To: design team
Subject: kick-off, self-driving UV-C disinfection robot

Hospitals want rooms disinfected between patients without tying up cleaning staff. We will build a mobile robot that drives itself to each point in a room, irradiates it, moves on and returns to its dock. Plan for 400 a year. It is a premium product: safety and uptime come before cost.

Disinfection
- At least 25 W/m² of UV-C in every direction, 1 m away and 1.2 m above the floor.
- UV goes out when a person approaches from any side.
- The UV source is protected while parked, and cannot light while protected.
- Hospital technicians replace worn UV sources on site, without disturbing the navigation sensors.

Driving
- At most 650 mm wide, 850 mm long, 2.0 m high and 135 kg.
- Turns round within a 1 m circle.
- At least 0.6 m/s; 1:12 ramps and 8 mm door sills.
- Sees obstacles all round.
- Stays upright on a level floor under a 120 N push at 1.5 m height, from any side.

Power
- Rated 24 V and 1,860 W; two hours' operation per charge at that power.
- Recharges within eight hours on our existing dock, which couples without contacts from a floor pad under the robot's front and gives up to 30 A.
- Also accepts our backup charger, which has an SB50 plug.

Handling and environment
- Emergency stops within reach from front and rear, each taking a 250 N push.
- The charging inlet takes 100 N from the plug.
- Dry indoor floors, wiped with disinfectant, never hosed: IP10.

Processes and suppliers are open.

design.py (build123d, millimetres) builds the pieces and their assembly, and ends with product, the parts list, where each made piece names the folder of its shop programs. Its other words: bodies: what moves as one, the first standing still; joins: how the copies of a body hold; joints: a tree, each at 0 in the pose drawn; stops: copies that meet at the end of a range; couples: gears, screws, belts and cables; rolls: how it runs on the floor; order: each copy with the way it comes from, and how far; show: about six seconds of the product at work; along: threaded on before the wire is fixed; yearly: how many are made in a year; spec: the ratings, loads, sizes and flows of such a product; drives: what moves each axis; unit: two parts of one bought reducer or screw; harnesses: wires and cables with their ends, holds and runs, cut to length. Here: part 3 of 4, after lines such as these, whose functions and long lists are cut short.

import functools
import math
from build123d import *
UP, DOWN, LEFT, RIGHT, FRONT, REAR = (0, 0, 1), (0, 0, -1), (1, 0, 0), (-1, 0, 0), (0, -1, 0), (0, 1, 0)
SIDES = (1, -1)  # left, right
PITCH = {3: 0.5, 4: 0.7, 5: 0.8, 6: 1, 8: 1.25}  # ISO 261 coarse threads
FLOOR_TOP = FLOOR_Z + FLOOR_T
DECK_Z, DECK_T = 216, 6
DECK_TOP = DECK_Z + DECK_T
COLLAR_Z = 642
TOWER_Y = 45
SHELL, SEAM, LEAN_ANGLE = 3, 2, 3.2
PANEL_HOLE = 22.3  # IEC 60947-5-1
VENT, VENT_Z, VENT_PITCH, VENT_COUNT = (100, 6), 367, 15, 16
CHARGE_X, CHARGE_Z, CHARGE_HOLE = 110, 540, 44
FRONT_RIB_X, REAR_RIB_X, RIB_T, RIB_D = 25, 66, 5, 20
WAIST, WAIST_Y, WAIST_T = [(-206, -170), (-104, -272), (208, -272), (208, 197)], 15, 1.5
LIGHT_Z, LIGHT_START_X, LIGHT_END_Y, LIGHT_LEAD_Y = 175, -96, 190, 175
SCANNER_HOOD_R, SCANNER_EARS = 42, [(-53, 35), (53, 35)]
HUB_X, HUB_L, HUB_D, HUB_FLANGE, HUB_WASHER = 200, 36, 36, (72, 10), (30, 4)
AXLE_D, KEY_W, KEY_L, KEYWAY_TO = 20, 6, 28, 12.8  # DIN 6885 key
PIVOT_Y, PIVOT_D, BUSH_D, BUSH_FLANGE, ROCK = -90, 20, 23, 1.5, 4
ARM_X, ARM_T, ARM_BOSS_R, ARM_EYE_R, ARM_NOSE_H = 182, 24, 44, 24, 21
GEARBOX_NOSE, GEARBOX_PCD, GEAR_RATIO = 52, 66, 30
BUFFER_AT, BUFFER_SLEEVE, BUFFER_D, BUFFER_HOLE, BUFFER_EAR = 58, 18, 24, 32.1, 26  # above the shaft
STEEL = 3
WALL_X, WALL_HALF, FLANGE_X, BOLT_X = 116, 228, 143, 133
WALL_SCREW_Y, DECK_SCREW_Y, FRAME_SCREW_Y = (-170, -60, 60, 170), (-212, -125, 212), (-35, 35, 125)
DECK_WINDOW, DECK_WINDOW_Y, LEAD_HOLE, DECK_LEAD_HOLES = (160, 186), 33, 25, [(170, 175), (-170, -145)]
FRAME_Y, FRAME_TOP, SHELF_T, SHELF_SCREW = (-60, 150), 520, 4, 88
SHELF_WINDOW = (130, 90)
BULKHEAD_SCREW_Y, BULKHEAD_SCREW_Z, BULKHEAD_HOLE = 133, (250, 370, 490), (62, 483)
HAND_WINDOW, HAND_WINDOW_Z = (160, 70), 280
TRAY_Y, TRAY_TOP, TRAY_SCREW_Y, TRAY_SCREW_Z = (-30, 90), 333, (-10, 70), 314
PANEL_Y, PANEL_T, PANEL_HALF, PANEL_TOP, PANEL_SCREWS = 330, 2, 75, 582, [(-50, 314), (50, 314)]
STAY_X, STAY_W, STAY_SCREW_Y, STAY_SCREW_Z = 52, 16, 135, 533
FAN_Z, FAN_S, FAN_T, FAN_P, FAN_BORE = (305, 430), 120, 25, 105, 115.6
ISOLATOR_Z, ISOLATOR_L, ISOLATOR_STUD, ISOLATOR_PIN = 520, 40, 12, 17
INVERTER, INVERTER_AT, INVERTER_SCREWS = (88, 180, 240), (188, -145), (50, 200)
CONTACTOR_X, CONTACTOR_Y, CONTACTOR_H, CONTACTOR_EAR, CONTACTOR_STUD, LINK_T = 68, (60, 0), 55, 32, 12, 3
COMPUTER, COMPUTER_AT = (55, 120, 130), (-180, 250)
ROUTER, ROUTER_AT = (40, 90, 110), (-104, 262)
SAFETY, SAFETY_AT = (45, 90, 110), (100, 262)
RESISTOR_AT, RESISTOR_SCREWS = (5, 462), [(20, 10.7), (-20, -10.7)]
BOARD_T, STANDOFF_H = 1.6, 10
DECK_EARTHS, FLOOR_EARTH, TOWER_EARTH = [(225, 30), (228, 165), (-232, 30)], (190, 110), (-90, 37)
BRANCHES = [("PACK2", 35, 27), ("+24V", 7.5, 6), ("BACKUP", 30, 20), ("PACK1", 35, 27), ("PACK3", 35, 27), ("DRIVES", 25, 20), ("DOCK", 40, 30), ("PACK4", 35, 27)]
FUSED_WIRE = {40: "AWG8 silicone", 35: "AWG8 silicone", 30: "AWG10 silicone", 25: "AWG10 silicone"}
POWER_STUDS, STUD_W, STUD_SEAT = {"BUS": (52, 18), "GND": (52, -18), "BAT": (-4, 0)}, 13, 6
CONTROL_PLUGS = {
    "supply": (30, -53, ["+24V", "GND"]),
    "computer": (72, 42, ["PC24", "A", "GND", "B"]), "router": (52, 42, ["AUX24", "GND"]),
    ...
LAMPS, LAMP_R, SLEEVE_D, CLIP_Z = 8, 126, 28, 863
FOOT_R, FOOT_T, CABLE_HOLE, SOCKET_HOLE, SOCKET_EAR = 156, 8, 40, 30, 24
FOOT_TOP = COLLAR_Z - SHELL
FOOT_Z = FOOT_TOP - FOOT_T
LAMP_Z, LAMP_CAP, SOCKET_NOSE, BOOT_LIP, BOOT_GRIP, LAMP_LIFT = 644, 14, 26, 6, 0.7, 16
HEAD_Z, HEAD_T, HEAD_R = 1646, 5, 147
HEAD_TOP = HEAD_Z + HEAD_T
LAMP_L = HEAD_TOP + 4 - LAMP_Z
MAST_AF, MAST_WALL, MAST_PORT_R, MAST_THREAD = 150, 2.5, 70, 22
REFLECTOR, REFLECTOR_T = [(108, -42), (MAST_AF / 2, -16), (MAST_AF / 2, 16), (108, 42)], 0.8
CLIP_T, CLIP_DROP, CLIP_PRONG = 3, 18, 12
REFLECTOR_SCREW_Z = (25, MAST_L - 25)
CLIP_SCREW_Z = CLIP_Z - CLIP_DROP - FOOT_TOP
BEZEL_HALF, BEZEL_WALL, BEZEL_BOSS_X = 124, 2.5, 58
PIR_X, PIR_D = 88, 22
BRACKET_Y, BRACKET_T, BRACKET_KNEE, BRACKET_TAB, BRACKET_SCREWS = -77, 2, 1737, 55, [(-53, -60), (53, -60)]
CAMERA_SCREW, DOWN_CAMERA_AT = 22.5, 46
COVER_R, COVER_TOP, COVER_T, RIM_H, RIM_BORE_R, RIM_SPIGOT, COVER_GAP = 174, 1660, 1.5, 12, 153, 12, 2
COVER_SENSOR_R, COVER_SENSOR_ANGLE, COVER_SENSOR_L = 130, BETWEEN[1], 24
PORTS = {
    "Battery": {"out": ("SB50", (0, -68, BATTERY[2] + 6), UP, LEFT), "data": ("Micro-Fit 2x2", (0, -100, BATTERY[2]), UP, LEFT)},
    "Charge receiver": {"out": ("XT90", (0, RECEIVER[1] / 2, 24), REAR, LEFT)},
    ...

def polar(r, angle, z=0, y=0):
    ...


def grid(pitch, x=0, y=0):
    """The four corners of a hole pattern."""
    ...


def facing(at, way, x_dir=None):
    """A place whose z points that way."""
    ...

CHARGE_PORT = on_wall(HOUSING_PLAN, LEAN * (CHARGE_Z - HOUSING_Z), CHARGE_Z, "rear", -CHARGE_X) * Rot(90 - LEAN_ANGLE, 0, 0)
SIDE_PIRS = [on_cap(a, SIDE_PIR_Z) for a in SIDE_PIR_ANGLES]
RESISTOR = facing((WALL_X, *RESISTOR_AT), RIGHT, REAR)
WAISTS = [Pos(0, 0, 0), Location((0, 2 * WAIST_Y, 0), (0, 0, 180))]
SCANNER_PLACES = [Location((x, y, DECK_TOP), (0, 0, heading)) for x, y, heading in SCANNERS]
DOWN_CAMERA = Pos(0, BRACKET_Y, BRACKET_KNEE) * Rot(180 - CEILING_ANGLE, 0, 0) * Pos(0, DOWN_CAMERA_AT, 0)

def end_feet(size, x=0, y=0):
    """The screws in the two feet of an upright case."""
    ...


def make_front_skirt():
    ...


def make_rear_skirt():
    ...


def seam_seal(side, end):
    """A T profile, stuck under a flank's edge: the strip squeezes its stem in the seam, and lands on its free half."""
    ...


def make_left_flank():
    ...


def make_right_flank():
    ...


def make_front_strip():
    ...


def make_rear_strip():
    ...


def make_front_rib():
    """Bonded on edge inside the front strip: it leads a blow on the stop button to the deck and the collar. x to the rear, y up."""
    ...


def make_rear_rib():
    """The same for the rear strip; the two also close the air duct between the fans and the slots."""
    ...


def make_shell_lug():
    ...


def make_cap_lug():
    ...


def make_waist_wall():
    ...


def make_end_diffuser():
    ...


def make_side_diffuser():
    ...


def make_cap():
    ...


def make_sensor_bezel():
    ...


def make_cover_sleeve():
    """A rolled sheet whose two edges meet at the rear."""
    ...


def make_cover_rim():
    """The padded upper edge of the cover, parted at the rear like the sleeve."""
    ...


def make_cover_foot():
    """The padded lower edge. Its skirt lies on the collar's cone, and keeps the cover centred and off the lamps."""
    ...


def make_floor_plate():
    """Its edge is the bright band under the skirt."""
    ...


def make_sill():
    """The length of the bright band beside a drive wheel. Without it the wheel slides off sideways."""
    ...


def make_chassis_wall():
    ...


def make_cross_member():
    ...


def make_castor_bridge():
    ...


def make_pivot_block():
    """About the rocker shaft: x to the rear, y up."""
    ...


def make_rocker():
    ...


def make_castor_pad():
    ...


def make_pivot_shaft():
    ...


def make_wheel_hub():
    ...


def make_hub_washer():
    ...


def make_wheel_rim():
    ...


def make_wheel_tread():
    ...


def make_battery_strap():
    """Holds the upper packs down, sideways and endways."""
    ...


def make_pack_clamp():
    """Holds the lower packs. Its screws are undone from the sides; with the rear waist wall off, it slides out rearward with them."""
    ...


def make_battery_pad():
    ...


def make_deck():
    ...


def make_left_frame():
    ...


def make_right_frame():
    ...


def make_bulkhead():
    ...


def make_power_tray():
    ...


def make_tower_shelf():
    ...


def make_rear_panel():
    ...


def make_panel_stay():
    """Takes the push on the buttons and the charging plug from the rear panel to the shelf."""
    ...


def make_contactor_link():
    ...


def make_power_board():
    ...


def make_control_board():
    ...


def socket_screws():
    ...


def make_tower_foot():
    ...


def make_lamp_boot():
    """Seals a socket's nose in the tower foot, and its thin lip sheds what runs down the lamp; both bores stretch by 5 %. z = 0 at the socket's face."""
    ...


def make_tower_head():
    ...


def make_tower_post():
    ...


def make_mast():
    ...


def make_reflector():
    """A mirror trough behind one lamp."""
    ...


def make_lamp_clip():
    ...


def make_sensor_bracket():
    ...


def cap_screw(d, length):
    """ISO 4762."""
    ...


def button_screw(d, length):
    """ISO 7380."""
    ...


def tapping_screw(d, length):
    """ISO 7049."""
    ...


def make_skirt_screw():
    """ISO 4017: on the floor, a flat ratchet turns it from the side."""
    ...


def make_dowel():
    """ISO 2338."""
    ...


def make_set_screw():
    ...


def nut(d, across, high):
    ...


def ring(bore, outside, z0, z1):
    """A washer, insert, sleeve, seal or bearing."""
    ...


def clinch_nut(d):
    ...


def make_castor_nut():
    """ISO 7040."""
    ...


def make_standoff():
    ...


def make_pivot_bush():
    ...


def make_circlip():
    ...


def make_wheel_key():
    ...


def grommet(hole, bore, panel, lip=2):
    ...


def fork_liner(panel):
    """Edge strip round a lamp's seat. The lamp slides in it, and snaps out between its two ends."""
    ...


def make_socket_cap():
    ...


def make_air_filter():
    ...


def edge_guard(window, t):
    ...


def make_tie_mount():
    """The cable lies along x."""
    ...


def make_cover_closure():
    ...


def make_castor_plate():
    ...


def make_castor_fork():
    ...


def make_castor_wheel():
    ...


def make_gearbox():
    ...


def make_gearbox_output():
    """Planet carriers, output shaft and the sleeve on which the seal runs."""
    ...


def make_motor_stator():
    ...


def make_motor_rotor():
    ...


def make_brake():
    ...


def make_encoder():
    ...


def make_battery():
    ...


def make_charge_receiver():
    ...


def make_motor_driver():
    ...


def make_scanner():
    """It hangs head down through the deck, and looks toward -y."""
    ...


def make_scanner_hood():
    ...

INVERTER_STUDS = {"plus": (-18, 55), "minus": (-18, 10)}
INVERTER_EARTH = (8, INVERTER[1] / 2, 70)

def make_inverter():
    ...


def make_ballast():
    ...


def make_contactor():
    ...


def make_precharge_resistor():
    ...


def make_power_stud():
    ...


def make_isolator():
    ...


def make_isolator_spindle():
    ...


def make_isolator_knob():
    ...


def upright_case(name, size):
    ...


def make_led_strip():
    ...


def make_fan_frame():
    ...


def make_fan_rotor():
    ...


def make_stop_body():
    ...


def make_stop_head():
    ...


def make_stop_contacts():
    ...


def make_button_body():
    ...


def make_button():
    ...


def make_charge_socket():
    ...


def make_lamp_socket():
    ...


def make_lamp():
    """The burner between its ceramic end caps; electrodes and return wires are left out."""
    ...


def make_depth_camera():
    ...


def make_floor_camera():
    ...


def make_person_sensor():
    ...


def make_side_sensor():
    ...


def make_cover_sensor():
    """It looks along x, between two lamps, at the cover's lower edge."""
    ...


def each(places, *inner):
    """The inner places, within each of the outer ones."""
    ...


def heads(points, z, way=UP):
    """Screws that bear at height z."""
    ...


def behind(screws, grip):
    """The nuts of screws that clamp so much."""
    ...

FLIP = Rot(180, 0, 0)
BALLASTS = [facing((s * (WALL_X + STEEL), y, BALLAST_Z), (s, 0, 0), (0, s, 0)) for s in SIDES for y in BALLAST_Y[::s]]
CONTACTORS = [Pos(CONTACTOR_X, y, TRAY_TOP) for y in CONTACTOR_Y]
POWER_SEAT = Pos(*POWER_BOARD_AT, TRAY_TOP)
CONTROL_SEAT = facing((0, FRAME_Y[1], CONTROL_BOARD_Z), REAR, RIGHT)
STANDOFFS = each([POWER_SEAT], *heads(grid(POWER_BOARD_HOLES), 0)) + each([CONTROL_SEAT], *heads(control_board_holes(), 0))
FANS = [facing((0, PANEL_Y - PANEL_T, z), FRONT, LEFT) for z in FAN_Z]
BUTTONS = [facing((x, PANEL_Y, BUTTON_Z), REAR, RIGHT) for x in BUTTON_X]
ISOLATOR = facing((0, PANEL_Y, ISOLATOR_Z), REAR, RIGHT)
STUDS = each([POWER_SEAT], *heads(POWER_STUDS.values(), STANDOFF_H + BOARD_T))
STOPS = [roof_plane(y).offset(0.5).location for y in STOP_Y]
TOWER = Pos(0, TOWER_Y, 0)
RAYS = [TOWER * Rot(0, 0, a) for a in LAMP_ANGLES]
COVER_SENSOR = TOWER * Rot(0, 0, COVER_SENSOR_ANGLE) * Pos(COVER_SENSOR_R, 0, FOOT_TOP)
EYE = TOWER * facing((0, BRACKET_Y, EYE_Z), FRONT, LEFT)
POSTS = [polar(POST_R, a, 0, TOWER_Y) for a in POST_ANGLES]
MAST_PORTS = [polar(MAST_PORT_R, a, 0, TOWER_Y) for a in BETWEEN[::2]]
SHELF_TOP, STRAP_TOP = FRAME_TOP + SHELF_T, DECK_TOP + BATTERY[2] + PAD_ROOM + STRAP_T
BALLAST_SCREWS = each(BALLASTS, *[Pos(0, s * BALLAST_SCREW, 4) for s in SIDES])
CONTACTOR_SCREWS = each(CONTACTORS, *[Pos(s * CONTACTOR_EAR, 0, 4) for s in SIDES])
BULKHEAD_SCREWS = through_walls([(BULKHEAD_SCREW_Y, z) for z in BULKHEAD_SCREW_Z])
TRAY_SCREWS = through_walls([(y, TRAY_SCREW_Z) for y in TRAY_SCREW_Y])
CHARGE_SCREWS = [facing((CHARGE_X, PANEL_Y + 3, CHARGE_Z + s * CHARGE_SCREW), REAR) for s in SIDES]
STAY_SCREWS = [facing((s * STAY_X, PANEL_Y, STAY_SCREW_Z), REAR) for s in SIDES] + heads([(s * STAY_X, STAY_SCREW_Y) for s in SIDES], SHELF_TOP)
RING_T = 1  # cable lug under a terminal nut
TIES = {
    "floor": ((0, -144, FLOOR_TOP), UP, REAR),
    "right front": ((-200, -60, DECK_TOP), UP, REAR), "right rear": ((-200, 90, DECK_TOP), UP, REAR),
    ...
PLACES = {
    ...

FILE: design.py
    "End diffuser": each(WAISTS, facing((LIGHT_START_X, WAIST[2][1], LIGHT_Z), LEFT, FRONT)),
    "Side diffuser": each(WAISTS, facing((WAIST[2][0], LIGHT_END_Y, LIGHT_Z), FRONT, LEFT)),
    "Scanner": SCANNER_PLACES, "Scanner hood": SCANNER_PLACES,
    "Scanner screw": each(SCANNER_PLACES, *heads(SCANNER_EARS, 5)),
    "Frame screw": heads([(s * BOLT_X, y) for s in SIDES for y in FRAME_SCREW_Y], DECK_TOP + STEEL),
    "Bulkhead screw": BULKHEAD_SCREWS,
    "Tray screw": TRAY_SCREWS,
    "Bulkhead grommet": [facing((BULKHEAD_HOLE[0], FRAME_Y[1], BULKHEAD_HOLE[1]), FRONT)],
    "Bulkhead guard": [facing((0, FRAME_Y[1], HAND_WINDOW_Z), FRONT, LEFT)],
    "Standoff": STANDOFFS,
    "Power board": [POWER_SEAT * Pos(0, 0, STANDOFF_H)],
    "Control board": [CONTROL_SEAT * Pos(0, 0, STANDOFF_H)],
    "Board screw": each(STANDOFFS, Pos(0, 0, STANDOFF_H + BOARD_T)),
    "Contactor": CONTACTORS,
    "Contactor screw": CONTACTOR_SCREWS,
    "Contactor link": [Pos(CONTACTOR_X, sum(CONTACTOR_Y) / 2, TRAY_TOP + CONTACTOR_H)],
    "Terminal nut": [place * Pos(0, -s * CONTACTOR_STUD, CONTACTOR_H + LINK_T + RING_T * (s < 0)) for s, place in zip(SIDES, CONTACTORS)]
    + [place * Pos(0, s * CONTACTOR_STUD, CONTACTOR_H + 2 * RING_T) for s, place in zip(SIDES, CONTACTORS)]
    + each([Pos(*INVERTER_AT, DECK_TOP)], *heads(INVERTER_STUDS.values(), INVERTER[2] + 8 + RING_T), facing(INVERTER_EARTH, REAR) * Pos(0, 0, RING_T))
    + each(STUDS, Pos(0, 0, STUD_SEAT + RING_T)),
    "Power stud": STUDS,
    "Precharge resistor": [RESISTOR], "Resistor screw": each([RESISTOR], *heads(RESISTOR_SCREWS, 2)),
    "Isolator": [ISOLATOR], "Isolator spindle": [ISOLATOR], "Isolator knob": [ISOLATOR], "Isolator nut": [ISOLATOR],
    "Isolator terminal nut": each([ISOLATOR], *heads([(s * ISOLATOR_STUD, 0) for s in SIDES], -ISOLATOR_L - RING_T, DOWN)),
    "Inverter": [Pos(*INVERTER_AT, DECK_TOP)],
    "Inverter screw": heads(grid(INVERTER_SCREWS, *INVERTER_AT), DECK_TOP + 3),
    "Earth screw": heads(DECK_EARTHS, DECK_TOP + RING_T) + heads([FLOOR_EARTH], FLOOR_TOP + RING_T) + each([TOWER], *heads([TOWER_EARTH], FOOT_Z - RING_T, DOWN)),
    "Ballast": BALLASTS,
    "Ballast screw": BALLAST_SCREWS,
    "Computer": [Pos(*COMPUTER_AT, DECK_TOP)], "Router": [Pos(*ROUTER_AT, DECK_TOP)], "Safety controller": [Pos(*SAFETY_AT, DECK_TOP)],
    "Computer screw": heads(end_feet(COMPUTER, *COMPUTER_AT) + end_feet(ROUTER, *ROUTER_AT) + end_feet(SAFETY, *SAFETY_AT), DECK_TOP + 3),
    "Panel screw": heads(PANEL_SCREWS, DECK_TOP + PANEL_T),
    "Fan frame": FANS, "Fan rotor": FANS,
    "Fan screw": each(FANS, *heads(grid((FAN_P, FAN_P)), -PANEL_T, DOWN)),
    "Button body": BUTTONS[:3], "Button": BUTTONS[:3], "Release body": BUTTONS[3:], "Release button": BUTTONS[3:],
    "Button nut": each(BUTTONS, Pos(0, 0, -PANEL_T) * FLIP),
    "Charge socket": [facing((CHARGE_X, PANEL_Y, CHARGE_Z), REAR, UP)], "Socket cap": [CHARGE_PORT],
    "Air filter": [facing((0, PANEL_Y, VENT_Z), REAR, RIGHT)],
    "Charge socket screw": CHARGE_SCREWS,
    "Panel stay": [Pos(s * STAY_X, 0, 0) for s in SIDES], "Stay screw": STAY_SCREWS,
    **{name: [facing((s * x - RIB_T / 2, 0, 0), LEFT, REAR) for s in SIDES] for name, x in (("Front rib", FRONT_RIB_X), ("Rear rib", REAR_RIB_X))},
    "Stop body": STOPS, "Stop head": STOPS, "Stop contacts": STOPS, "Stop surround": STOPS,
    "Stop nut": each(STOPS, Pos(0, 0, -SHELL - 0.6) * FLIP),
    "Tie mount": [facing(*tie) for tie in TIES.values()],
    "Tower shelf": [TOWER * Pos(0, 0, FRAME_TOP)], "Shelf guard": [TOWER * Pos(0, 0, FRAME_TOP)],
    "Shelf screw": heads(grid((2 * BOLT_X, 2 * SHELF_SCREW), 0, TOWER_Y), SHELF_TOP),
    "Tower post": heads(POSTS, SHELF_TOP),
    "Post screw": heads(POSTS, FRAME_TOP, DOWN),
    "Tower foot": [TOWER * Pos(0, 0, FOOT_Z)],
    "Tower screw": heads(POSTS, FOOT_TOP) + heads(MAST_PORTS, FOOT_Z, DOWN) + heads(MAST_PORTS, HEAD_TOP),
    "Foot grommet": [TOWER * Pos(0, 0, FOOT_Z)],
    "Lamp socket": each(RAYS, Pos(LAMP_R, 0, FOOT_Z)), "Lamp boot": each(RAYS, Pos(LAMP_R, 0, LAMP_Z)),
    "Cover sensor": [COVER_SENSOR], "Side sensor": each([TOWER], *SIDE_PIRS),
    "Small sensor nut": behind(each([TOWER], *SIDE_PIRS), SHELL + 0.76) + behind([COVER_SENSOR], FOOT_T),
    "Socket screw": each([TOWER], *heads(socket_screws(), FOOT_Z - 4, DOWN)),
    "Mast": [TOWER * Pos(0, 0, FOOT_TOP)],
    "Reflector": each(RAYS, Pos(0, 0, FOOT_TOP)),
    "Reflector screw": each(RAYS, *[facing((MAST_AF / 2 + REFLECTOR_T, 0, FOOT_TOP + z), LEFT) for z in REFLECTOR_SCREW_Z]),
    "Clip screw": each(RAYS, facing((MAST_AF / 2 + REFLECTOR_T + CLIP_T, 0, FOOT_TOP + CLIP_SCREW_Z), LEFT)),
    "Lamp clip": each(RAYS, Pos(0, 0, CLIP_Z)),
    "Clip liner": each(RAYS, Pos(LAMP_R, 0, CLIP_Z)),
    "Tower head": [TOWER * Pos(0, 0, HEAD_Z)], "Head grommet": [TOWER * Pos(0, 0, HEAD_Z)],
    "Lamp grip": each(RAYS, Pos(LAMP_R, 0, HEAD_Z)),
    "UV lamp": each(RAYS, Pos(LAMP_R, 0, LAMP_Z)), "Quartz sleeve": each(RAYS, Pos(LAMP_R, 0, LAMP_Z)),
    "Sensor bracket": [TOWER], "Sensor bezel": [TOWER], "Cap": [TOWER],
    "Bracket screw": each([TOWER], *heads(BRACKET_SCREWS, HEAD_TOP + BRACKET_T)),
    "Depth camera": [EYE], "Floor camera": [TOWER * DOWN_CAMERA],
    "Camera screw": each([EYE, TOWER * DOWN_CAMERA], *heads([(s * CAMERA_SCREW, 0) for s in SIDES], -BRACKET_T, DOWN)),
    "Person sensor": each([EYE], *[Pos(s * PIR_X, 0, 0) for s in SIDES]),
    "Sensor nut": each([EYE], *heads([(s * PIR_X, 0) for s in SIDES], -BRACKET_T, DOWN)),
    "Bezel screw": each([EYE], *heads([(s * BEZEL_BOSS_X, 0) for s in SIDES], -BRACKET_T, DOWN)),
    "Cover sleeve": [TOWER * Pos(0, 0, COLLAR_Z + RIM_H)], "Cover closure": [TOWER * Pos(0, 0, COLLAR_Z + RIM_H)],
    "Cover rim": [TOWER * Pos(0, 0, COVER_TOP - RIM_H)], "Cover foot": [TOWER * Pos(0, 0, COLLAR_Z + RIM_H)],
}


def placed(name, piece):
    """All copies of a piece; one that has no place is drawn where it stands."""
    return [at * piece for at in PLACES.get(name, [Pos(0, 0, 0)])]


if __name__ == "__main__":
    assembly = Compound(children=[
        *placed("Floor plate", make_floor_plate()),  # Floor plate
        *placed("Sill", make_sill()),  # Sill
        *placed("Chassis wall", make_chassis_wall()),  # Chassis wall
        *placed("Cross member", make_cross_member()),  # Cross member
        *placed("Castor bridge", make_castor_bridge()),  # Castor bridge
        *placed("Pivot block", make_pivot_block()),  # Pivot block
        *placed("Pivot shaft", make_pivot_shaft()),  # Pivot shaft
        *placed("Rocker", make_rocker()),  # Rocker
        *placed("Castor pad", make_castor_pad()),  # Castor pad
        *placed("Wheel hub", make_wheel_hub()),  # Wheel hub
        *placed("Hub washer", make_hub_washer()),  # Hub washer
        *placed("Wheel rim", make_wheel_rim()),  # Wheel rim
        *placed("Wheel tread", make_wheel_tread()),  # Wheel tread
        *placed("Battery strap", make_battery_strap()),  # Battery strap
        *placed("Battery pad", make_battery_pad()),  # Battery pad
        *placed("Front skirt", make_front_skirt()),  # Front skirt
        *placed("Rear skirt", make_rear_skirt()),  # Rear skirt
        *placed("Shell lug", make_shell_lug()),  # Shell lug
        *placed("Deck", make_deck()),  # Deck
        *placed("Waist wall", make_waist_wall()),  # Waist wall
        *placed("End diffuser", make_end_diffuser()),  # End diffuser
        *placed("Side diffuser", make_side_diffuser()),  # Side diffuser
        *placed("Left frame", make_left_frame()),  # Left frame
        *placed("Right frame", make_right_frame()),  # Right frame
        *placed("Bulkhead", make_bulkhead()),  # Bulkhead
        *placed("Power tray", make_power_tray()),  # Power tray
        *placed("Tower shelf", make_tower_shelf()),  # Tower shelf
        *placed("Rear panel", make_rear_panel()),  # Rear panel
        *placed("Panel stay", make_panel_stay()),  # Panel stay
        *placed("Contactor link", make_contactor_link()),  # Contactor link
        *placed("Power board", make_power_board()),  # Power board
        *placed("Control board", make_control_board()),  # Control board
        *placed("Left flank", make_left_flank()),  # Left flank
        *placed("Right flank", make_right_flank()),  # Right flank
        *placed("Front strip", make_front_strip()),  # Front strip
        *placed("Rear strip", make_rear_strip()),  # Rear strip
        *placed("Front rib", make_front_rib()),  # Front rib
        *placed("Rear rib", make_rear_rib()),  # Rear rib
        *placed("Tower post", make_tower_post()),  # Tower post
        *placed("Tower foot", make_tower_foot()),  # Tower foot
        *placed("Mast", make_mast()),  # Mast

        *placed("Reflector", make_reflector()),  # Reflector
        *placed("Lamp clip", make_lamp_clip()),  # Lamp clip
        *placed("Tower head", make_tower_head()),  # Tower head
        *placed("Sensor bracket", make_sensor_bracket()),  # Sensor bracket
        *placed("Sensor bezel", make_sensor_bezel()),  # Sensor bezel
        *placed("Cap", make_cap()),  # Cap
        *placed("Cap lug", make_cap_lug()),  # Cap lug
        *placed("Cover sleeve", make_cover_sleeve()),  # Cover sleeve
        *placed("Cover rim", make_cover_rim()),  # Cover rim
        *placed("Cover foot", make_cover_foot()),  # Cover foot
        *placed("Pack clamp", make_pack_clamp()),  # Pack clamp
        *placed("Lamp boot", make_lamp_boot()),  # Lamp boot
        *placed("Wall screw", cap_screw(6, 10)),  # Wall screw
        *placed("M4 clinch nut", clinch_nut(4)),  # M4 clinch nut
        *placed("M5 clinch nut", clinch_nut(5)),  # M5 clinch nut
        *placed("M6 clinch nut", clinch_nut(6)),  # M6 clinch nut
        *placed("Cross member screw", button_screw(5, 10)),  # Cross member screw
        *placed("Motor driver", make_motor_driver()),  # Motor driver
        *placed("Driver screw", button_screw(4, 10)),  # Driver screw
        *placed("Bridge screw", cap_screw(6, 12)),  # Bridge screw
        *placed("Castor plate", make_castor_plate()),  # Castor plate
        *placed("Castor fork", make_castor_fork()),  # Castor fork
        *placed("Castor wheel", make_castor_wheel()),  # Castor wheel
        *placed("Front castor screw", button_screw(8, 12)),  # Front castor screw
        *placed("Rear castor screw", button_screw(8, 20)),  # Rear castor screw
        *placed("Castor nut", make_castor_nut()),  # Castor nut
        *placed("Block screw", button_screw(8, 25)),  # Block screw
        *placed("Set screw", make_set_screw()),  # Set screw
        *placed("Block dowel", make_dowel()),  # Block dowel
        *placed("Pivot bush", make_pivot_bush()),  # Pivot bush
        *placed("Thrust washer", ring(PIVOT_D + 0.1, 28, 0, 1)),  # Thrust washer
        *placed("Circlip", make_circlip()),  # Circlip
        *placed("Rocker buffer", ring(BUFFER_SLEEVE, BUFFER_D, 1, ARM_T - 1)),  # Rocker buffer
        *placed("Buffer sleeve", ring(8.2, BUFFER_SLEEVE, 0, ARM_T)),  # Buffer sleeve
        *placed("Buffer screw", cap_screw(8, 40)),  # Buffer screw
        *placed("Pad screw", cap_screw(8, 30)),  # Pad screw
        *placed("Gearbox", make_gearbox()),  # Gearbox
        *placed("Gearbox output", make_gearbox_output()),  # Gearbox output
        *placed("Output bearing", ring(27.1, 42, 0, 12)),  # Output bearing
        *placed("Output bearing inner ring", ring(AXLE_D, 27, 0, 12)),  # Output bearing inner ring
        *placed("Shaft seal", ring(25, 42, 0, 7)),  # Shaft seal
        *placed("Motor stator", make_motor_stator()),  # Motor stator
        *placed("Motor rotor", make_motor_rotor()),  # Motor rotor
        *placed("Brake", make_brake()),  # Brake
        *placed("Encoder", make_encoder()),  # Encoder
        *placed("Gearbox screw", cap_screw(5, 30)),  # Gearbox screw
        *placed("Wheel key", make_wheel_key()),  # Wheel key
        *placed("Hub screw", cap_screw(6, 16)),  # Hub screw
        *placed("Wheel screw", cap_screw(6, 16)),  # Wheel screw
        *placed("Charge receiver", make_charge_receiver()),  # Charge receiver
        *placed("Receiver screw", cap_screw(5, 10)),  # Receiver screw
        *placed("Battery", make_battery()),  # Battery
        *placed("Strap screw", cap_screw(5, 8)),  # Strap screw
        *placed("Clamp screw", button_screw(5, 10)),  # Clamp screw
        *placed("Pack peg", cap_screw(5, 6)),  # Pack peg
        *placed("Insert", ring(4, 5, -8, 0)),  # Insert
        *placed("Skirt screw", make_skirt_screw()),  # Skirt screw
        *placed("Shell screw", button_screw(4, 12)),  # Shell screw
        *placed("Collar screw", button_screw(4, 10)),  # Collar screw
        *placed("Left front seal", seam_seal(1, -1)),  # Left front seal
        *placed("Left rear seal", seam_seal(1, 1)),  # Left rear seal
        *placed("Right front seal", seam_seal(-1, -1)),  # Right front seal
        *placed("Right rear seal", seam_seal(-1, 1)),  # Right rear seal
        *placed("Deck screw", cap_screw(6, 16)),  # Deck screw
        *placed("Edge guard", edge_guard(DECK_WINDOW, DECK_T)),  # Edge guard
        *placed("Shelf guard", edge_guard(SHELF_WINDOW, SHELF_T)),  # Shelf guard
        *placed("Deck grommet", grommet(LEAD_HOLE, 20, DECK_T, 1.4)),  # Deck grommet
        *placed("LED strip", make_led_strip()),  # LED strip
        *placed("Waist screw", button_screw(4, 6)),  # Waist screw
        *placed("Scanner", make_scanner()),  # Scanner
        *placed("Scanner hood", make_scanner_hood()),  # Scanner hood
        *placed("Scanner screw", cap_screw(5, 10)),  # Scanner screw
        *placed("Frame screw", cap_screw(6, 16)),  # Frame screw
        *placed("Bulkhead screw", button_screw(5, 10)),  # Bulkhead screw
        *placed("Tray screw", button_screw(5, 10)),  # Tray screw
        *placed("Bulkhead grommet", grommet(CABLE_HOLE, 34, STEEL)),  # Bulkhead grommet
        *placed("Bulkhead guard", edge_guard(HAND_WINDOW, STEEL)),  # Bulkhead guard
        *placed("Standoff", make_standoff()),  # Standoff
        *placed("Board screw", button_screw(3, 6)),  # Board screw
        *placed("Contactor", make_contactor()),  # Contactor
        *placed("Contactor screw", button_screw(4, 10)),  # Contactor screw
        *placed("Terminal nut", nut(6, 10, 5.2)),  # Terminal nut
        *placed("Power stud", make_power_stud()),  # Power stud
        *placed("Precharge resistor", make_precharge_resistor()),  # Precharge resistor
        *placed("Resistor screw", button_screw(3, 6)),  # Resistor screw
        *placed("Isolator", make_isolator()),  # Isolator
        *placed("Isolator spindle", make_isolator_spindle()),  # Isolator spindle
        *placed("Isolator knob", make_isolator_knob()),  # Isolator knob
        *placed("Isolator nut", nut(22, 27, 5)),  # Isolator nut
        *placed("Isolator terminal nut", nut(8, 13, 6.8)),  # Isolator terminal nut
        *placed("Inverter", make_inverter()),  # Inverter
        *placed("Inverter screw", cap_screw(5, 8)),  # Inverter screw
        *placed("Earth screw", cap_screw(5, 6)),  # Earth screw
        *placed("Ballast", make_ballast()),  # Ballast
        *placed("Ballast screw", button_screw(4, 10)),  # Ballast screw
        *placed("Computer", upright_case("Computer", COMPUTER)),  # Computer
        *placed("Router", upright_case("Router", ROUTER)),  # Router
        *placed("Safety controller", upright_case("Safety controller", SAFETY)),  # Safety controller
        *placed("Computer screw", button_screw(4, 8)),  # Computer screw
        *placed("Panel screw", cap_screw(5, 8)),  # Panel screw
        *placed("Stay screw", button_screw(5, 10)),  # Stay screw
        *placed("Fan frame", make_fan_frame()),  # Fan frame
        *placed("Fan rotor", make_fan_rotor()),  # Fan rotor
        *placed("Fan screw", tapping_screw(4.8, 9.5)),  # Fan screw
        *placed("Air filter", make_air_filter()),  # Air filter
        *placed("Button body", make_button_body()),  # Button body
        *placed("Button", make_button()),  # Button
        *placed("Release body", make_button_body()),  # Release body
        *placed("Release button", make_button()),  # Release button
        *placed("Button nut", nut(22, 25, 3)),  # Button nut
        *placed("Charge socket", make_charge_socket()),  # Charge socket
        *placed("Charge socket screw", button_screw(4, 8)),  # Charge socket screw
        *placed("Socket cap", make_socket_cap()),  # Socket cap
        *placed("Stop body", make_stop_body()),  # Stop body
        *placed("Stop head", make_stop_head()),  # Stop head
        *placed("Stop contacts", make_stop_contacts()),  # Stop contacts
        *placed("Stop nut", nut(22, 26, 6)),  # Stop nut
        *placed("Stop surround", ring(PANEL_HOLE, 45, -0.5, 0)),  # Stop surround
        *placed("Tie mount", make_tie_mount()),  # Tie mount
        *placed("Shelf screw", cap_screw(6, 12)),  # Shelf screw
        *placed("Post screw", cap_screw(8, 20)),  # Post screw
        *placed("Tower screw", cap_screw(8, 25)),  # Tower screw
        *placed("Foot grommet", grommet(CABLE_HOLE, 34, FOOT_T)),  # Foot grommet
        *placed("Lamp socket", make_lamp_socket()),  # Lamp socket
        *placed("Socket screw", cap_screw(3, 10)),  # Socket screw
        *placed("Reflector screw", tapping_screw(3.5, 9.5)),  # Reflector screw
        *placed("Clip screw", tapping_screw(3.5, 13)),  # Clip screw
        *placed("Clip liner", fork_liner(CLIP_T)),  # Clip liner
        *placed("Head grommet", grommet(CABLE_HOLE, 34, HEAD_T)),  # Head grommet
        *placed("Lamp grip", fork_liner(HEAD_T)),  # Lamp grip
        *placed("UV lamp", make_lamp()),  # UV lamp
        *placed("Quartz sleeve", ring(25, SLEEVE_D, LAMP_CAP, LAMP_L - LAMP_CAP)),  # Quartz sleeve
        *placed("Bracket screw", button_screw(4, 6)),  # Bracket screw
        *placed("Depth camera", make_depth_camera()),  # Depth camera
        *placed("Floor camera", make_floor_camera()),  # Floor camera
        *placed("Camera screw", button_screw(3, 6)),  # Camera screw
        *placed("Person sensor", make_person_sensor()),  # Person sensor
        *placed("Sensor nut", nut(16, 19, 3)),  # Sensor nut
        *placed("Side sensor", make_side_sensor()),  # Side sensor
        *placed("Cover sensor", make_cover_sensor()),  # Cover sensor
        *placed("Small sensor nut", nut(12, 15, 3)),  # Small sensor nut
        *placed("Bezel screw", tapping_screw(2.9, 9.5)),  # Bezel screw
        *placed("Cover closure", make_cover_closure()),  # Cover closure
    ])


# ---------------------------------------------------------------- pieces
def bought(name, material, finish, grams, **more):
    return {"bought": name, "material": material, "finish": finish, "grams": grams, **more}


def thread(d, at, length, male=False, pitch=None):
    return {"male": male, "d": d, "pitch": pitch or PITCH[d], "from": at, "to": (at[0], at[1], at[2] + length)}


GEARMOTOR = "brushless servo motor 24 V 200 W with planetary gearbox 30:1, 1 N m spring brake and 1000-line encoder"
CASTOR = "swivel castor 100 high with a 75 x 25 polyurethane wheel, 30 trail, 75 kg"
BUFFER = "rubber stop bush 8 x 24 x 24 on a steel sleeve"
SCANNER = "safety laser scanner 24 V 4 W, 270 degrees, class 1M, four switched fields"
FAN = "axial fan 120 x 120 x 25, 24 V, 135 m3/h"
BUTTON = "panel push button 22 mm, momentary, flush, 5 A"
RELEASE = "panel push button 22 mm, latching, flush, 5 A"
MAIN_SWITCH = "rotary battery isolator switch 48 V 175 A, lockable, 22 mm neck, M8 studs"
STOP = "emergency stop button 22 mm, low 30 mm head, twist release, 2 NC on a plug"
SEAL = "self-adhesive T profile 12 x 3.5, EPDM, cut to length"
LAMP = "UV-C amalgam lamp 180 W 254 nm, ozone-free, in a 28 mm quartz sleeve, G10q"
CAMERA_THREADS = [thread(3, (s * CAMERA_SCREW, 0, 0), 6) for s in SIDES]
PIECES = {
    "Floor plate": {"folder": "floor_plate", "material": "aluminium 5052-H32", "finish": "aluminium"},
    "Sill": {"folder": "sill", "material": "aluminium 5052-H32", "finish": "aluminium"},
    "Chassis wall": {"folder": "chassis_wall", "material": "mild steel S235", "finish": "black paint"},
    "Cross member": {"folder": "cross_member", "material": "mild steel S235", "finish": "black paint"},
    "Castor bridge": {"folder": "castor_bridge", "material": "mild steel S235", "finish": "black paint"},
    "Pivot block": {"folder": "pivot_block", "material": "aluminium 6061-T6", "finish": "aluminium"},
    "Pivot shaft": {"folder": "pivot_shaft", "material": "steel C45", "finish": "blackened steel"},
    "Rocker": {"folder": "rocker", "material": "aluminium 6061-T6", "finish": "aluminium"},
    "Castor pad": {"folder": "castor_pad", "material": "mild steel S235", "finish": "zinc steel"},
    "Wheel hub": {"folder": "wheel_hub", "material": "steel C45", "finish": "blackened steel"},
    "Hub washer": {"folder": "hub_washer", "material": "mild steel S235", "finish": "zinc steel"},
    "Wheel rim": {"folder": "wheel_rim", "material": "aluminium 6061-T6", "finish": "aluminium"},
    "Wheel tread": {"folder": "wheel_tread", "material": "rubber", "finish": "#27506e rubber"},
    "Battery strap": {"folder": "battery_strap", "material": "mild steel S235", "finish": "zinc steel"},
    "Battery pad": {"folder": "battery_pad", "material": "foam", "finish": "black rubber"},
    "Front skirt": {"folder": "front_skirt", "material": "ASA", "finish": "#2d3134 plastic"},
    "Rear skirt": {"folder": "rear_skirt", "material": "ASA", "finish": "#2d3134 plastic"},
    "Shell lug": {"folder": "shell_lug", "material": "ASA", "finish": "light grey plastic"},
    "Deck": {"folder": "deck", "material": "aluminium 5052-H32", "finish": "black paint"},
    "Waist wall": {"folder": "waist_wall", "material": "mild steel S235", "finish": "black paint"},
    "End diffuser": {"folder": "end_diffuser", "material": "PC", "finish": "#4a6dff plastic"},
    "Side diffuser": {"folder": "side_diffuser", "material": "PC", "finish": "#4a6dff plastic"},
    "Left frame": {"folder": "left_frame", "material": "mild steel S235", "finish": "zinc steel"},
    "Right frame": {"folder": "right_frame", "material": "mild steel S235", "finish": "zinc steel"},
    "Bulkhead": {"folder": "bulkhead", "material": "mild steel S235", "finish": "zinc steel"},
    "Power tray": {"folder": "power_tray", "material": "mild steel S235", "finish": "zinc steel"},
    "Tower shelf": {"folder": "tower_shelf", "material": "mild steel S235", "finish": "zinc steel"},
    "Rear panel": {"folder": "rear_panel", "material": "mild steel S235", "finish": "black paint"},
    "Panel stay": {"folder": "panel_stay", "material": "mild steel S235", "finish": "zinc steel"},
    "Contactor link": {"folder": "contactor_link", "material": "copper", "finish": "copper"},
    "Power board": {"folder": "power_board", "material": "FR4", "finish": "green"},
    "Control board": {"folder": "control_board", "material": "FR4", "finish": "green"},
    "Left flank": {"folder": "left_flank", "material": "ASA", "finish": "#f1f1ec paint"},
    "Right flank": {"folder": "right_flank", "material": "ASA", "finish": "#f1f1ec paint"},
    "Front strip": {"folder": "front_strip", "material": "ASA", "finish": "#f1f1ec paint"},
    "Rear strip": {"folder": "rear_strip", "material": "ASA", "finish": "#f1f1ec paint"},
    "Front rib": {"folder": "front_rib", "material": "ABS", "finish": "light grey plastic"},
    "Rear rib": {"folder": "rear_rib", "material": "ABS", "finish": "light grey plastic"},
    "Tower post": {"folder": "tower_post", "material": "aluminium 6061-T6", "finish": "aluminium"},
    "Tower foot": {"folder": "tower_foot", "material": "aluminium 5052-H32", "finish": "aluminium"},
    "Mast": {"folder": "mast", "material": "aluminium 6063-T6", "finish": "aluminium"},
    "Reflector": {"folder": "reflector", "material": "aluminium 1050-H14", "finish": "polished aluminium"},
    "Lamp clip": {"folder": "lamp_clip", "material": "aluminium 5052-H32", "finish": "aluminium"},
    "Tower head": {"folder": "tower_head", "material": "aluminium 5052-H32", "finish": "black anodised aluminium"},
    "Sensor bracket": {"folder": "sensor_bracket", "material": "aluminium 5052-H32", "finish": "aluminium"},
    "Sensor bezel": {"folder": "sensor_bezel", "material": "PC", "finish": "#f1f1ec paint"},
    "Cap": {"folder": "cap", "material": "PC", "finish": "#f1f1ec paint"},
    "Cap lug": {"folder": "cap_lug", "material": "PC", "finish": "light grey plastic"},
    "Cover sleeve": {"folder": "cover_sleeve", "material": "ABS", "finish": "#f1f1ec plastic"},
    "Cover rim": {"folder": "cover_rim", "material": "foam", "finish": "#f1f1ec plastic"},
    "Cover foot": {"folder": "cover_foot", "material": "foam", "finish": "#f1f1ec plastic"},
    "Pack clamp": {"folder": "pack_clamp", "material": "mild steel S235", "finish": "zinc steel"},
    "Lamp boot": {"folder": "lamp_boot", "material": "silicone", "finish": "light grey rubber"},
    "Wall screw": {"bought": "ISO4762 M6x10"},
    "M4 clinch nut": {"bought": "CLINCH M4"},
    "M5 clinch nut": {"bought": "CLINCH M5"},
    "M6 clinch nut": {"bought": "CLINCH M6"},
    "Cross member screw": {"bought": "ISO7380 M5x10"},
    "Motor driver": bought("dual brushless motor driver 24 V 2 x 20 A with safe torque off, separate logic supply, encoder outputs and RS-485", "aluminium", "black anodised aluminium", 650),
    "Driver screw": {"bought": "ISO7380 M4x10"},
    "Bridge screw": {"bought": "ISO4762 M6x12"},
    "Castor plate": bought(CASTOR, "zinc steel", "zinc steel", 153),
    "Castor fork": bought(CASTOR, "zinc steel", "zinc steel", 194),
    "Castor wheel": bought(CASTOR, "rubber", "grey", 87),
    "Front castor screw": {"bought": "ISO7380 M8x12"},
    "Rear castor screw": {"bought": "ISO7380 M8x20"},
    "Castor nut": {"bought": "ISO7040 M8"},
    "Block screw": {"bought": "ISO7380 M8x25"},
    "Set screw": {"bought": "ISO4026 M6x12"},
    "Block dowel": {"bought": "ISO2338 6x16"},
    "Pivot bush": bought("flanged composite bush 20 x 23 x 11.5, flange 30", "steel with PTFE lining", "bronze", 12),  # sold oversize for an H7 seat and drawn as fitted
    "Thrust washer": bought("shim ring 20 x 28 x 1, steel, DIN 988", "steel", "steel", 2.4),
    "Circlip": bought("shaft circlip DIN 471 20 x 1.2, groove 19 x 1.3", "spring steel", "blackened spring steel", 1.3, flexible=True),
    "Rocker buffer": bought(BUFFER, "rubber", "black rubber", 4),
    "Buffer sleeve": bought(BUFFER, "steel", "zinc steel", 38),
    "Buffer screw": {"bought": "ISO4762 M8x40"},
    "Pad screw": {"bought": "ISO4762 M8x30"},
    "Gearbox": bought(GEARMOTOR, "steel", "blackened steel", 900, threads=[thread(5, polar(GEARBOX_PCD / 2, 45 + 90 * k), -10) for k in range(4)]),
    "Gearbox output": bought(GEARMOTOR, "steel", "steel", 620, threads=[thread(6, (0, 0, HUB_X - ARM_X + ARM_T / 2 + HUB_L - 1), -18)]),
    "Output bearing": bought(GEARMOTOR, "bearing steel", "steel", 46),
    "Output bearing inner ring": bought(GEARMOTOR, "bearing steel", "steel", 23),
    "Shaft seal": bought(GEARMOTOR, "rubber NBR", "black rubber", 10),
    "Motor stator": bought(GEARMOTOR, "steel", "black paint", 1000),
    "Motor rotor": bought(GEARMOTOR, "steel", "steel", 350),
    "Brake": bought(GEARMOTOR, "steel", "zinc steel", 305),
    "Encoder": bought(GEARMOTOR, "pa6", "black plastic", 40),
    "Gearbox screw": {"bought": "ISO4762 M5x30"},
    "Wheel key": bought("round-ended shaft key 6 x 6, 28 long, DIN 6885", "steel C45", "steel", 7.5),
    "Hub screw": {"bought": "ISO4762 M6x16"},
    "Wheel screw": {"bought": "ISO4762 M6x16"},
    "Charge receiver": bought("wireless charge receiver 24 V 30 A, coil with ferrite and rectifier", "potted copper and ferrite", "black plastic", 2300),
    "Receiver screw": {"bought": "ISO4762 M5x10"},
    "Battery": bought("lithium NMC battery pack 24 V 45 Ah with fuse, protection board, thermistor and RS-485", "cells in an aluminium case", "#30507a paint", 8500),
    "Strap screw": {"bought": "ISO4762 M5x8"},
    "Clamp screw": {"bought": "ISO7380 M5x10"},
    "Pack peg": {"bought": "ISO4762 M5x6"},
    "Insert": {"bought": "INSERT M4x8"},  # drawn at its hole's size, without the knurl
    "Skirt screw": {"bought": "ISO4017 M4x16"},
    "Shell screw": {"bought": "ISO7380 M4x12"},
    "Collar screw": {"bought": "ISO7380 M4x10"},
    **{f"{hand} {where} seal": bought(SEAL, "rubber EPDM", "grey rubber", 14) for hand in ("Left", "Right") for where in ("front", "rear")},
    "Deck screw": {"bought": "ISO4762 M6x16"},
    "Edge guard": bought("edge protection strip for 6 mm plate, EPDM", "rubber EPDM", "black rubber", 15),
    "Shelf guard": bought("edge protection strip for 4 mm plate, EPDM", "rubber EPDM", "black rubber", 9),
    "Deck grommet": bought("rubber grommet for a 25 mm hole, 6 mm panel", "rubber", "black rubber", 3),
    "LED strip": bought("self-adhesive RGB LED strip 24 V 10 W, 10 mm wide, with socket", "silicone", "#4a6dff plastic", 25),
    "Waist screw": {"bought": "ISO7380 M4x6"},
    "Scanner": bought(SCANNER, "aluminium", "yellow paint", 520),
    "Scanner hood": bought(SCANNER, "PC", "black plastic", 150),
    "Scanner screw": {"bought": "ISO4762 M5x10"},
    "Frame screw": {"bought": "ISO4762 M6x16"},
    "Bulkhead screw": {"bought": "ISO7380 M5x10"},
    "Tray screw": {"bought": "ISO7380 M5x10"},
    "Bulkhead grommet": bought("rubber grommet for a 40 mm hole, 3 mm panel", "rubber", "black rubber", 6),
    "Bulkhead guard": bought("edge protection strip for 3 mm plate, EPDM", "rubber EPDM", "black rubber", 9),
    "Standoff": bought("brass board spacer M3, 10 high, with a 6 mm stud", "brass", "brass", 2.2, threads=[thread(3, (0, 0, 0), -6, True), thread(3, (0, 0, STANDOFF_H), -6)]),
    "Board screw": {"bought": "ISO7380 M3x6"},
    "Contactor": bought("sealed DC contactor 150 A with mirror contact, coil 24 V 4 W", "pbt", "black plastic", 250, threads=[thread(6, (0, s * CONTACTOR_STUD, CONTACTOR_H), 12, True) for s in SIDES]),
    "Contactor screw": {"bought": "ISO7380 M4x10"},
    "Terminal nut": {"bought": "ISO4032 M6"},  # each has a spring washer and a rubber boot, which are left out
    "Power stud": bought("board power terminal with an M6 stud, 16 pins, 160 A", "brass", "tin", 11, threads=[thread(6, (0, 0, STUD_SEAT), 10, True)]),
    "Precharge resistor": bought("wirewound resistor 15 ohm in an aluminium case, size HS50", "aluminium", "brass", 32),
    "Resistor screw": {"bought": "ISO7380 M3x6"},
    "Isolator": bought(MAIN_SWITCH, "pa6", "black plastic", 140,
                       threads=[thread(22, (0, 0, -PANEL_T), 10, True, 1), *[thread(8, (s * ISOLATOR_STUD, 0, -ISOLATOR_L), -14, True) for s in SIDES]]),
    "Isolator spindle": bought(MAIN_SWITCH, "pa6", "black plastic", 7),
    "Isolator knob": bought(MAIN_SWITCH, "pa6", "red plastic", 10),
    "Isolator nut": bought(MAIN_SWITCH, "brass", "nickel", 10, threads=[thread(22, (0, 0, 0), 5, False, 1)]),
    "Isolator terminal nut": {"bought": "ISO4032 M8"},
    "Inverter": bought("sine inverter 24 V to 230 V 1800 W with fan, remote input, earthed neutral, 30 mA 10 A RCBO and thermal cut-out", "aluminium", "#2f5f9f paint", 4600,
                       threads=[*[thread(6, (*at, INVERTER[2] + 8), 12, True) for at in INVERTER_STUDS.values()],
                                {**thread(6, INVERTER_EARTH, 0, True), "to": Vector(INVERTER_EARTH) + (0, 12, 0)}]),
    "Inverter screw": {"bought": "ISO4762 M5x8"},
    "Earth screw": {"bought": "ISO4762 M5x6"},  # each has a toothed washer, which bites through the coat and is left out
    "Ballast": bought("electronic ballast 230 V for two 180 W amalgam lamps, with lamp current monitor", "aluminium", "aluminium", 1300),
    "Ballast screw": {"bought": "ISO7380 M4x10"},
    "Computer": bought("fanless industrial computer 24 V 60 W", "aluminium", "dark grey paint", 1300),
    "Router": bought("industrial Wi-Fi router 24 V 6 W, three ports", "aluminium", "grey paint", 400),
    "Safety controller": bought("programmable safety controller 24 V 5 W, PL e, 16 inputs, 10 outputs of 2 A, two speed inputs, RS-485", "pc", "yellow plastic", 380),
    "Computer screw": {"bought": "ISO7380 M4x8"},
    "Panel screw": {"bought": "ISO4762 M5x8"},
    "Stay screw": {"bought": "ISO7380 M5x10"},
    "Fan frame": bought(FAN, "pbt, glass-filled", "black plastic", 101.5),
    "Fan rotor": bought(FAN, "pbt, glass-filled", "dark grey plastic", 70),
    "Fan screw": {"bought": "TAPPING 4.8x9.5"},
    "Air filter": bought("washable air filter mat G3, 10 mm, with self-adhesive hook tape, cut to size", "foam", "dark grey", 10),
    "Button body": bought(BUTTON, "stainless steel 304", "stainless steel", 28.8, threads=[thread(22, (0, 0, 0), -16, True, 1)]),
    "Button": bought(BUTTON, "stainless steel 304", "stainless steel", 4.8),
    "Release body": bought(RELEASE, "stainless steel 304", "stainless steel", 28.8, threads=[thread(22, (0, 0, 0), -16, True, 1)]),
    "Release button": bought(RELEASE, "stainless steel 304", "stainless steel", 4.8),
    "Button nut": bought("panel nut M22 x 1", "brass", "nickel", 5, threads=[thread(22, (0, 0, 0), 3, False, 1)]),
    "Charge socket": bought("panel socket for an SB50 charging plug, 50 A", "PC", "red plastic", 60),
    "Charge socket screw": {"bought": "ISO7380 M4x8"},
    "Socket cap": bought("rubber blanking plug for a 44 mm hole, 3 mm panel", "rubber", "light grey rubber", 7),
    "Stop body": bought(STOP, "pa6", "black plastic", 14, threads=[thread(22, (0, 0, 0), -13, True, 1.5)]),
    "Stop head": bought(STOP, "pa6", "red plastic", 9),
    "Stop contacts": bought(STOP, "pa6", "grey plastic", 28),
    "Stop nut": bought(STOP, "pa6", "grey plastic", 4, threads=[thread(22, (0, 0, 0), 6, False, 1.5)]),
    "Stop surround": bought("yellow legend disc 45 mm for an emergency stop", "pvc", "yellow plastic", 1),
    "Tie mount": bought("self-adhesive cable tie mount 19 x 19", "pa6", "black plastic", 1),
    "Shelf screw": {"bought": "ISO4762 M6x12"},
    "Post screw": {"bought": "ISO4762 M8x20"},
    "Tower screw": {"bought": "ISO4762 M8x25"},
    "Foot grommet": bought("silicone grommet for a 40 mm hole, 8 mm panel", "silicone", "grey rubber", 8),
    "Lamp socket": bought("ceramic four-pin lamp socket G10q, 600 V 3 A", "ceramic", "white", 50),
    "Socket screw": {"bought": "ISO4762 M3x10"},
    "Reflector screw": {"bought": "TAPPING 3.5x9.5"},
    "Clip screw": {"bought": "TAPPING 3.5x13"},
    "Clip liner": bought("silicone edge strip for 3 mm plate, cut to length", "silicone", "grey rubber", 2),
    "Head grommet": bought("silicone grommet for a 40 mm hole, 5 mm panel", "silicone", "grey rubber", 7),
    "Lamp grip": bought("silicone edge strip for 5 mm plate, cut to length", "silicone", "grey rubber", 3),
    "UV lamp": bought(LAMP, "quartz glass", "#8ff4ff glass", 180),
    "Quartz sleeve": bought(LAMP, "quartz glass", "clear", 275),
    "Bracket screw": {"bought": "ISO7380 M4x6"},
    "Depth camera": bought("depth camera, USB 5 V 3.5 W", "aluminium", "black plastic", 72, threads=CAMERA_THREADS),
    "Floor camera": bought("stereo camera module, USB 5 V 2 W", "aluminium", "black plastic", 20, threads=CAMERA_THREADS),
    "Camera screw": {"bought": "ISO7380 M3x6"},
    "Person sensor": bought("passive infrared person sensor 24 V, 120 degrees, PNP normally closed, M16", "hdpe", "white plastic", 15, threads=[thread(16, (0, 0, 0), -12, True, 1)]),
    "Sensor nut": bought("panel nut M16 x 1", "brass", "nickel", 3, threads=[thread(16, (0, 0, 0), 3, False, 1)]),
    "Side sensor": bought("passive infrared person sensor 24 V, 120 degrees, PNP normally closed, M12", "hdpe", "light grey plastic", 5, threads=[thread(12, (0, 0, 0), -16, True, 1)]),
    "Cover sensor": bought("diffuse infrared sensor 24 V, side view, 50 mm range, PNP dark-on, M12 with sealing ring", "stainless steel 304", "stainless steel", 25,
                           threads=[thread(12, (0, 0, 0), -COVER_SENSOR_L, True, 1)]),
    "Small sensor nut": bought("panel nut M12 x 1", "brass", "nickel", 2, threads=[thread(12, (0, 0, 0), 3, False, 1)]),
    "Bezel screw": {"bought": "TAPPING 2.9x9.5"},
    "Cover closure": bought("hook-and-loop tape 50 mm, self-adhesive", "fabric", "#f1f1ec plastic", 45),
}


def copies(*names, part=(1, 1)):
    """The copies of these pieces; part (k, n) gives the k-th of n equal shares."""
    k, n = part
    counts = [(name, len(PLACES.get(name, [0])) // n) for name in names]
    return [f"{name}-{(k - 1) * count + i + 1}" for name, count in counts for i in range(count)]


def numbered(name, *numbers):
    return [f"{name}-{k}" for k in numbers]


# ---------------------------------------------------------------- wiring
# Rails, with the currents of nearly empty packs (21 V)
#   BAT     24 V 107 A   four packs in parallel, 27 A and a 35 A fuse each; it feeds only the isolator
#   BUS     24 V 107 A   from the isolator in the rear hatch; charged by the receiver (30 A, 40 A fuse) or the capped backup socket (20 A, 30 A fuse)
#   LAMP24  24 V  81 A   BUS through both contactors in series; the second closes when its resistor has charged the inverter, which is then switched on
#   L, N    230 V 6.8 A  inverter, through its RCBO and screw-locked plugs, to two chains of two ballasts; bolted earth wires to deck, floor plate and tower
#   DRIVES  24 V  20 A   BUS through a 25 A fuse, to the motor driver's bridges; its logic hangs on AUX24 and goes off with the robot
#   +24V    24 V   6 A   BUS through a 7.5 A fuse, to the control board
#   PUSH24  24 V   1 A   +24V through a 2 A fuse and the release button to both brakes, also with the robot off, which shuts down with 5 % of charge left for this
#   ON24    24 V   6 A   main relay, which the power button pulls in and the controller holds; fused as PC24 (4 A), SAFE24, AUX24 (2.5 A) and SENS24 (0.5 A)
#   +5V     5 V  0.1 A   converter on the control board, for its controller
# Safety controller, wired through the control board
#   both stop buttons: two channels, each with its own test pulse; they drop both contactors, STO and the brakes, until reset is pressed and let go
#   both scanners: wheel speed and direction select their fields (creep, forward, reverse, turn), so the robot can back away from what stopped it
#   a scanner's trip drops both contactors at once, and STO and the brakes when the wheels have been braked to rest, after 0.5 s at the latest
#   five person sensors, which together see all round, the cover sensor and a lost heartbeat (controller, computer, door tablet) each drop both contactors
#   contactors: one output each; they close only if both mirror contacts report them open. The release button drops them and STO
# Other loads and inputs
#   each motor (10 A, 20 A peak) and encoder: its channel of the motor driver; scans: to the router; cameras: USB to the computer
#   inverter's remote input, fans and light strips: low-side switches of the control board; power and start buttons, each ballast's lamp monitor: its inputs
#   packs: on RS-485 they report charge, current, temperature and faults, and take the command to stop charging; with one pack out the lamps stay off
def rounded(vector):
    return [round(v, 3) for v in vector]


def place_of(copy):
    name, k = copy.rsplit("-", 1)
    return PLACES[name][int(k) - 1]


def end(copy, by, at, out, row=None, **more):
    """An end on a bought unit, given in the unit's own frame."""
    mouth = Plane(place_of(copy) * facing(at, out, row))
    return {"on": copy, "by": by, "at": rounded(mouth.origin), "out": rounded(mouth.z_dir), "row": rounded(mouth.x_dir), **more}


def port(copy, name, **more):
    return end(copy, *PORTS[copy.rsplit("-", 1)[0]][name], **more)


def control(name):
    return {"board": "Control board-1", "ref": f"J{list(CONTROL_PLUGS).index(name) + 1}", "keyed": "label and length"}


def branch(net):
    return {"board": "Power board-1", "ref": f"J{[name for name, _, _ in BRANCHES].index(net) + 1}", "keyed": "label and length"}


def tie(name):
    seat, up, along = TIES[name]
    return {"tie": f"Tie mount-{list(TIES).index(name) + 1}", "at": rounded(Vector(seat) + Vector(up) * 10), "along": along}


# Free lengths between ends and holds
FREE_LENGTHS = {
    "Left phases": [170], "Left encoder": [180], "Right phases": [170], "Right encoder": [180], "Driver control": [295, 335], "Brakes": [255, 265, 275],
    "Pack 1 lead": [305], "Pack 2 lead": [300], "Pack 3 lead": [230], "Pack 4 lead": [240], "Pack data": [295, 75, 120, 115, 310, 155],
    "Chassis power": [240, 45, 200, 190, 215, 260], "Backup charge lead": [195, 240], "Control supply": [370], "Isolator feed": [430],
    "Isolator return": [350], "Contactor feed": [150], "Inverter plus": [180], "Inverter minus": [100, 255], "Precharge in": [110], "Precharge out": [105],
    "Contactor coils": [90, 150, 315], "Left lamp monitor": [185, 145, 55, 205], "Right lamp monitor": [145, 55, 195], "Left mains": [145],
    "Right mains": [195, 185, 360], "Left mains link": [110], "Right mains link": [110], "Deck earth": [115], "Floor earth": [260],
    "Tower earth": [415, 145], "Lamp lead 1": [235], "Lamp lead 2": [195], "Lamp lead 3": [125], "Lamp lead 4": [160], "Lamp lead 5": [235],
    "Lamp lead 6": [195], "Lamp lead 7": [125], "Lamp lead 8": [160], "Safety in": [165], "Safety out": [125], "Front stop": [330, 300, 125, 180],
    "Rear stop": [380], "Buttons": [115, 95, 90, 95, 115], "Lower fan": [150], "Upper fan": [140], "Right side": [265, 305, 165, 155, 165, 205, 180, 215],
    "Left light": [140, 185], "Rear scanner": [210], "Rear scanner data": [295, 270], "Computer network": [125], "Computer supply": [195],
    "Router supply": [170], "Cover sensor": [230], "Cap loom": [115, 215, 150, 150, 230, 270, 230, 125, 1285, 140, 205, 205, 165],
}
HARNESSES = []


def harness(name, after, ends, runs, wires=(), cables=(), cover=None, breakouts=None):
    """Adds a harness. Each stretch of its runs takes the next of its free lengths."""
    lengths = iter(FREE_LENGTHS.get(name, ()))
    laid = []
    for run in runs:
        via = []
        for stop in run[:-1]:
            via += [stop, next(lengths, 0)] if isinstance(stop, str) else [rounded(stop)]
        laid.append({"via": via + [run[-1]], **({"cover": cover} if cover else {})})
    holds = {stop: tie(stop) for run in runs for stop in run if isinstance(stop, str) and stop in TIES}
    HARNESSES.append({"name": name, "after": after, "ends": ends, "holds": {**holds, **(breakouts or {})}, "runs": laid, "wires": list(wires), "cables": list(cables)})


def lead(name, after, a, b, way, wires=(), cables=(), cover=None):
    harness(name, after, {"a": a, "b": b}, [["a", *way, "b"]], wires, cables, cover)


def straight(nets, size, colours, amps, a="a", b="b"):
    """Single wires, pin for pin."""
    return [[net, f"{a}.{k}", f"{b}.{k}", f"{size} {colour}", amps] for k, (net, colour) in enumerate(zip(nets, colours), 1)]


def cable(kind, d, nets, colours, amps, a="a", b="b"):
    """A cable, pin for pin."""
    return {"kind": kind, "d": d, "from": a, "to": b, "cores": [[net, str(k), str(k), colour, amps] for k, (net, colour) in enumerate(zip(nets, colours), 1)]}


def patch(a="a", b="b"):
    return {"kind": "Cat6 slim patch cable", "d": 4, "from": a, "to": b}


def nets_of(plug):
    return CONTROL_PLUGS[plug][2]


def fanned(plug, units, size, colours, amps):
    """Single wires from a socket of the control board, an equal share of its pins to each unit."""
    return [[net, f"{units[k // len(colours)]}.{k % len(colours) + 1}", f"b.{k + 1}", f"{size} {colours[k % len(colours)]}", amps] for k, net in enumerate(nets_of(plug))]


def fused(net, a="a", b="b"):
    """A pair from the power board, sized by its fuse; pin 1 is the minus pole at both ends."""
    fuse, amps = next(rest for known, *rest in BRANCHES if known == net)
    return straight(["GND", net], FUSED_WIRE[fuse], ["black", "red"], amps, a, b)


def feed(name, after, net, unit, way, cover=None):
    lead(name, after, {**unit, "keyed": "label"}, branch(net), way, fused(net), cover=cover)


DIN_COLOURS = ["white", "brown", "green", "yellow", "grey", "pink", "blue", "red", "black", "violet"]
LIGHT_COLOURS, STOP_COLOURS = ["white", "red", "green", "blue"], ["orange", "violet"] * 2
FRAMED, FITTED, SHELVED, WIRED = "Frame screw-6", "Fan screw-1", "Shelf screw-1", "Bracket screw-1"

# Drives
for k, s, hand in ((1, 1, "Left"), (2, -1, "Right")):
    after = "Cross member screw-4"
    lead(f"{hand} phases", after, port(f"Motor stator-{k}", "phases"), port("Motor driver-1", f"phases{s}", keyed="side"), [(s * 80, -25, 178)],
         straight("UVW", "AWG14 silicone", ["yellow", "green", "blue"], 20))
    lead(f"{hand} encoder", after, port(f"Encoder-{k}", "out"), port("Motor driver-1", f"encoder{s}", keyed="side"), [(s * 21, -25, 163)],
         cables=[cable("8x0.14 screened cable", 5, ["E5V", "E0V", "EA", "EB", "EZ", "HU", "HV", "HW"], DIN_COLOURS, 0.1)])
lead("Driver control", FRAMED, port("Motor driver-1", "control"), control("drives"),
     [(60, -85, 148), (60, -35, 205), (52, -12, 290), "tray", (42, 150, 285), (36, 225, 285), (32, 235, 345)],
     cables=[cable("10x0.14 screened cable, twisted pairs", 5.6, nets_of("drives"), DIN_COLOURS, 0.2)])
harness("Brakes", FRAMED, {"left": port("Brake-1", "coil", keyed="side"), "right": port("Brake-2", "coil", keyed="side"), "b": control("brakes")},
        [["left", (42, 8, 190), (30, 10, 280), "brakes"], ["right", (-38, 8, 190), (4, 10, 280), "brakes"], ["brakes", (22, 150, 298), (22, 215, 325), (22, 215, 388), "b"]],
        fanned("brakes", ["left", "right"], "AWG22 silicone", ["red", "black"], 0.5), cover="twisted")

# Battery bus: the packs are plugged in last, with the isolator off, when all lugs are tight and the tower is on
feed("Pack 1 lead", FRAMED, "PACK1", port("Battery-1", "out", after=WIRED), [(30, 116, 320), (-4, 116, 400), (-12, 90, 432)])
feed("Pack 2 lead", FRAMED, "PACK2", port("Battery-2", "out", after=WIRED), [(-70, 116, 330), (-85, 120, 400), (-85, 94, 432)])
feed("Pack 3 lead", FITTED, "PACK3", port("Battery-3", "out", after=WIRED), [(-55, -95, 468), (-78, -35, 450)])
feed("Pack 4 lead", FITTED, "PACK4", port("Battery-4", "out", after=WIRED), [(30, -95, 468), (-6, -35, 450)])
CHAIN = ["b", "p1", "p2", "p3", "p4"]
harness("Pack data", FITTED, {"b": control("packs"), **{f"p{k}": port(f"Battery-{k}", "data", keyed="length") for k in (1, 2, 3, 4)}},
        [["b", (-4, 222, 388), (-6, 222, 320), (-10, 150, 298), "packs"], ["packs", (-12, 35, 305), "fork"], ["fork", (30, 50, 250), "p1"], ["fork", (-40, 52, 250), "p2"],
         ["fork", (-10, -30, 270), (-24, -52, 340), (-26, -58, 405), (-38, -78, 420), "p3"], ["p3", (0, -92, 425), "p4"]],
        [[net, f"{a}.{k + 2 * (a != 'b')}", f"{b}.{k}", f"AWG24 {colour}", 0.05] for a, b in zip(CHAIN, CHAIN[1:]) for k, net, colour in ((1, "A", "yellow"), (2, "B", "green"))],
        cover="twisted", breakouts={"fork": {"at": (-10, 25, 280), "along": DOWN}})
harness("Chassis power", FRAMED, {"driver": port("Motor driver-1", "supply", keyed="label"), "coil": port("Charge receiver-1", "out", keyed="label"), "a": branch("DRIVES"), "b": branch("DOCK")},
        [["driver", (-61, -80, 148), (-64, -40, 215), "frame"], ["coil", "floor", (0, -120, 90), (0, -118, 170), "deck", (-15, -42, 222), "frame"],
         ["frame", (-100, -46, 405), (-76, -24, 432), "a"], ["frame", (-98, -50, 415), (-58, -28, 446), "b"]],
        fused("DRIVES", "driver", "a") + fused("DOCK", "coil", "b"))
feed("Backup charge lead", SHELVED, "BACKUP", end("Charge socket-1", "lead", (0, 0, -40), DOWN, LEFT, pitch=16), [(85, 225, 540), (36, 180, 538), "charge", (18, 82, 530), (-25, 66, 470)], "sleeve")
lead("Control supply", FRAMED, branch("+24V"), control("supply"), [(-61, 96, 412), (-60, 116, 390), (-45, 122, 300), (-40, 150, 275), (-36, 205, 290), (-30, 210, 334)],
     [["+24V", "a.2", "b.1", "AWG18 red", 6], ["GND", "a.1", "b.2", "AWG18 black", 6]], cover="twisted")


# Isolator and lamp supply
def stud(copy, at, out, axis=UP, size=6):
    return end(copy, f"ring M{size}", at, out, axis)


def earth(k, out, **more):
    seat = Plane(place_of(f"Earth screw-{k}") * Pos(0, 0, -RING_T))
    return {"on": f"Earth screw-{k}", "by": "ring M5", "at": rounded(seat.origin), "out": out, "row": rounded(seat.z_dir), **more}


def bus_stud(net, out):
    return stud(f"Power stud-{list(POWER_STUDS).index(net) + 1}", (0, 0, STUD_SEAT), out)
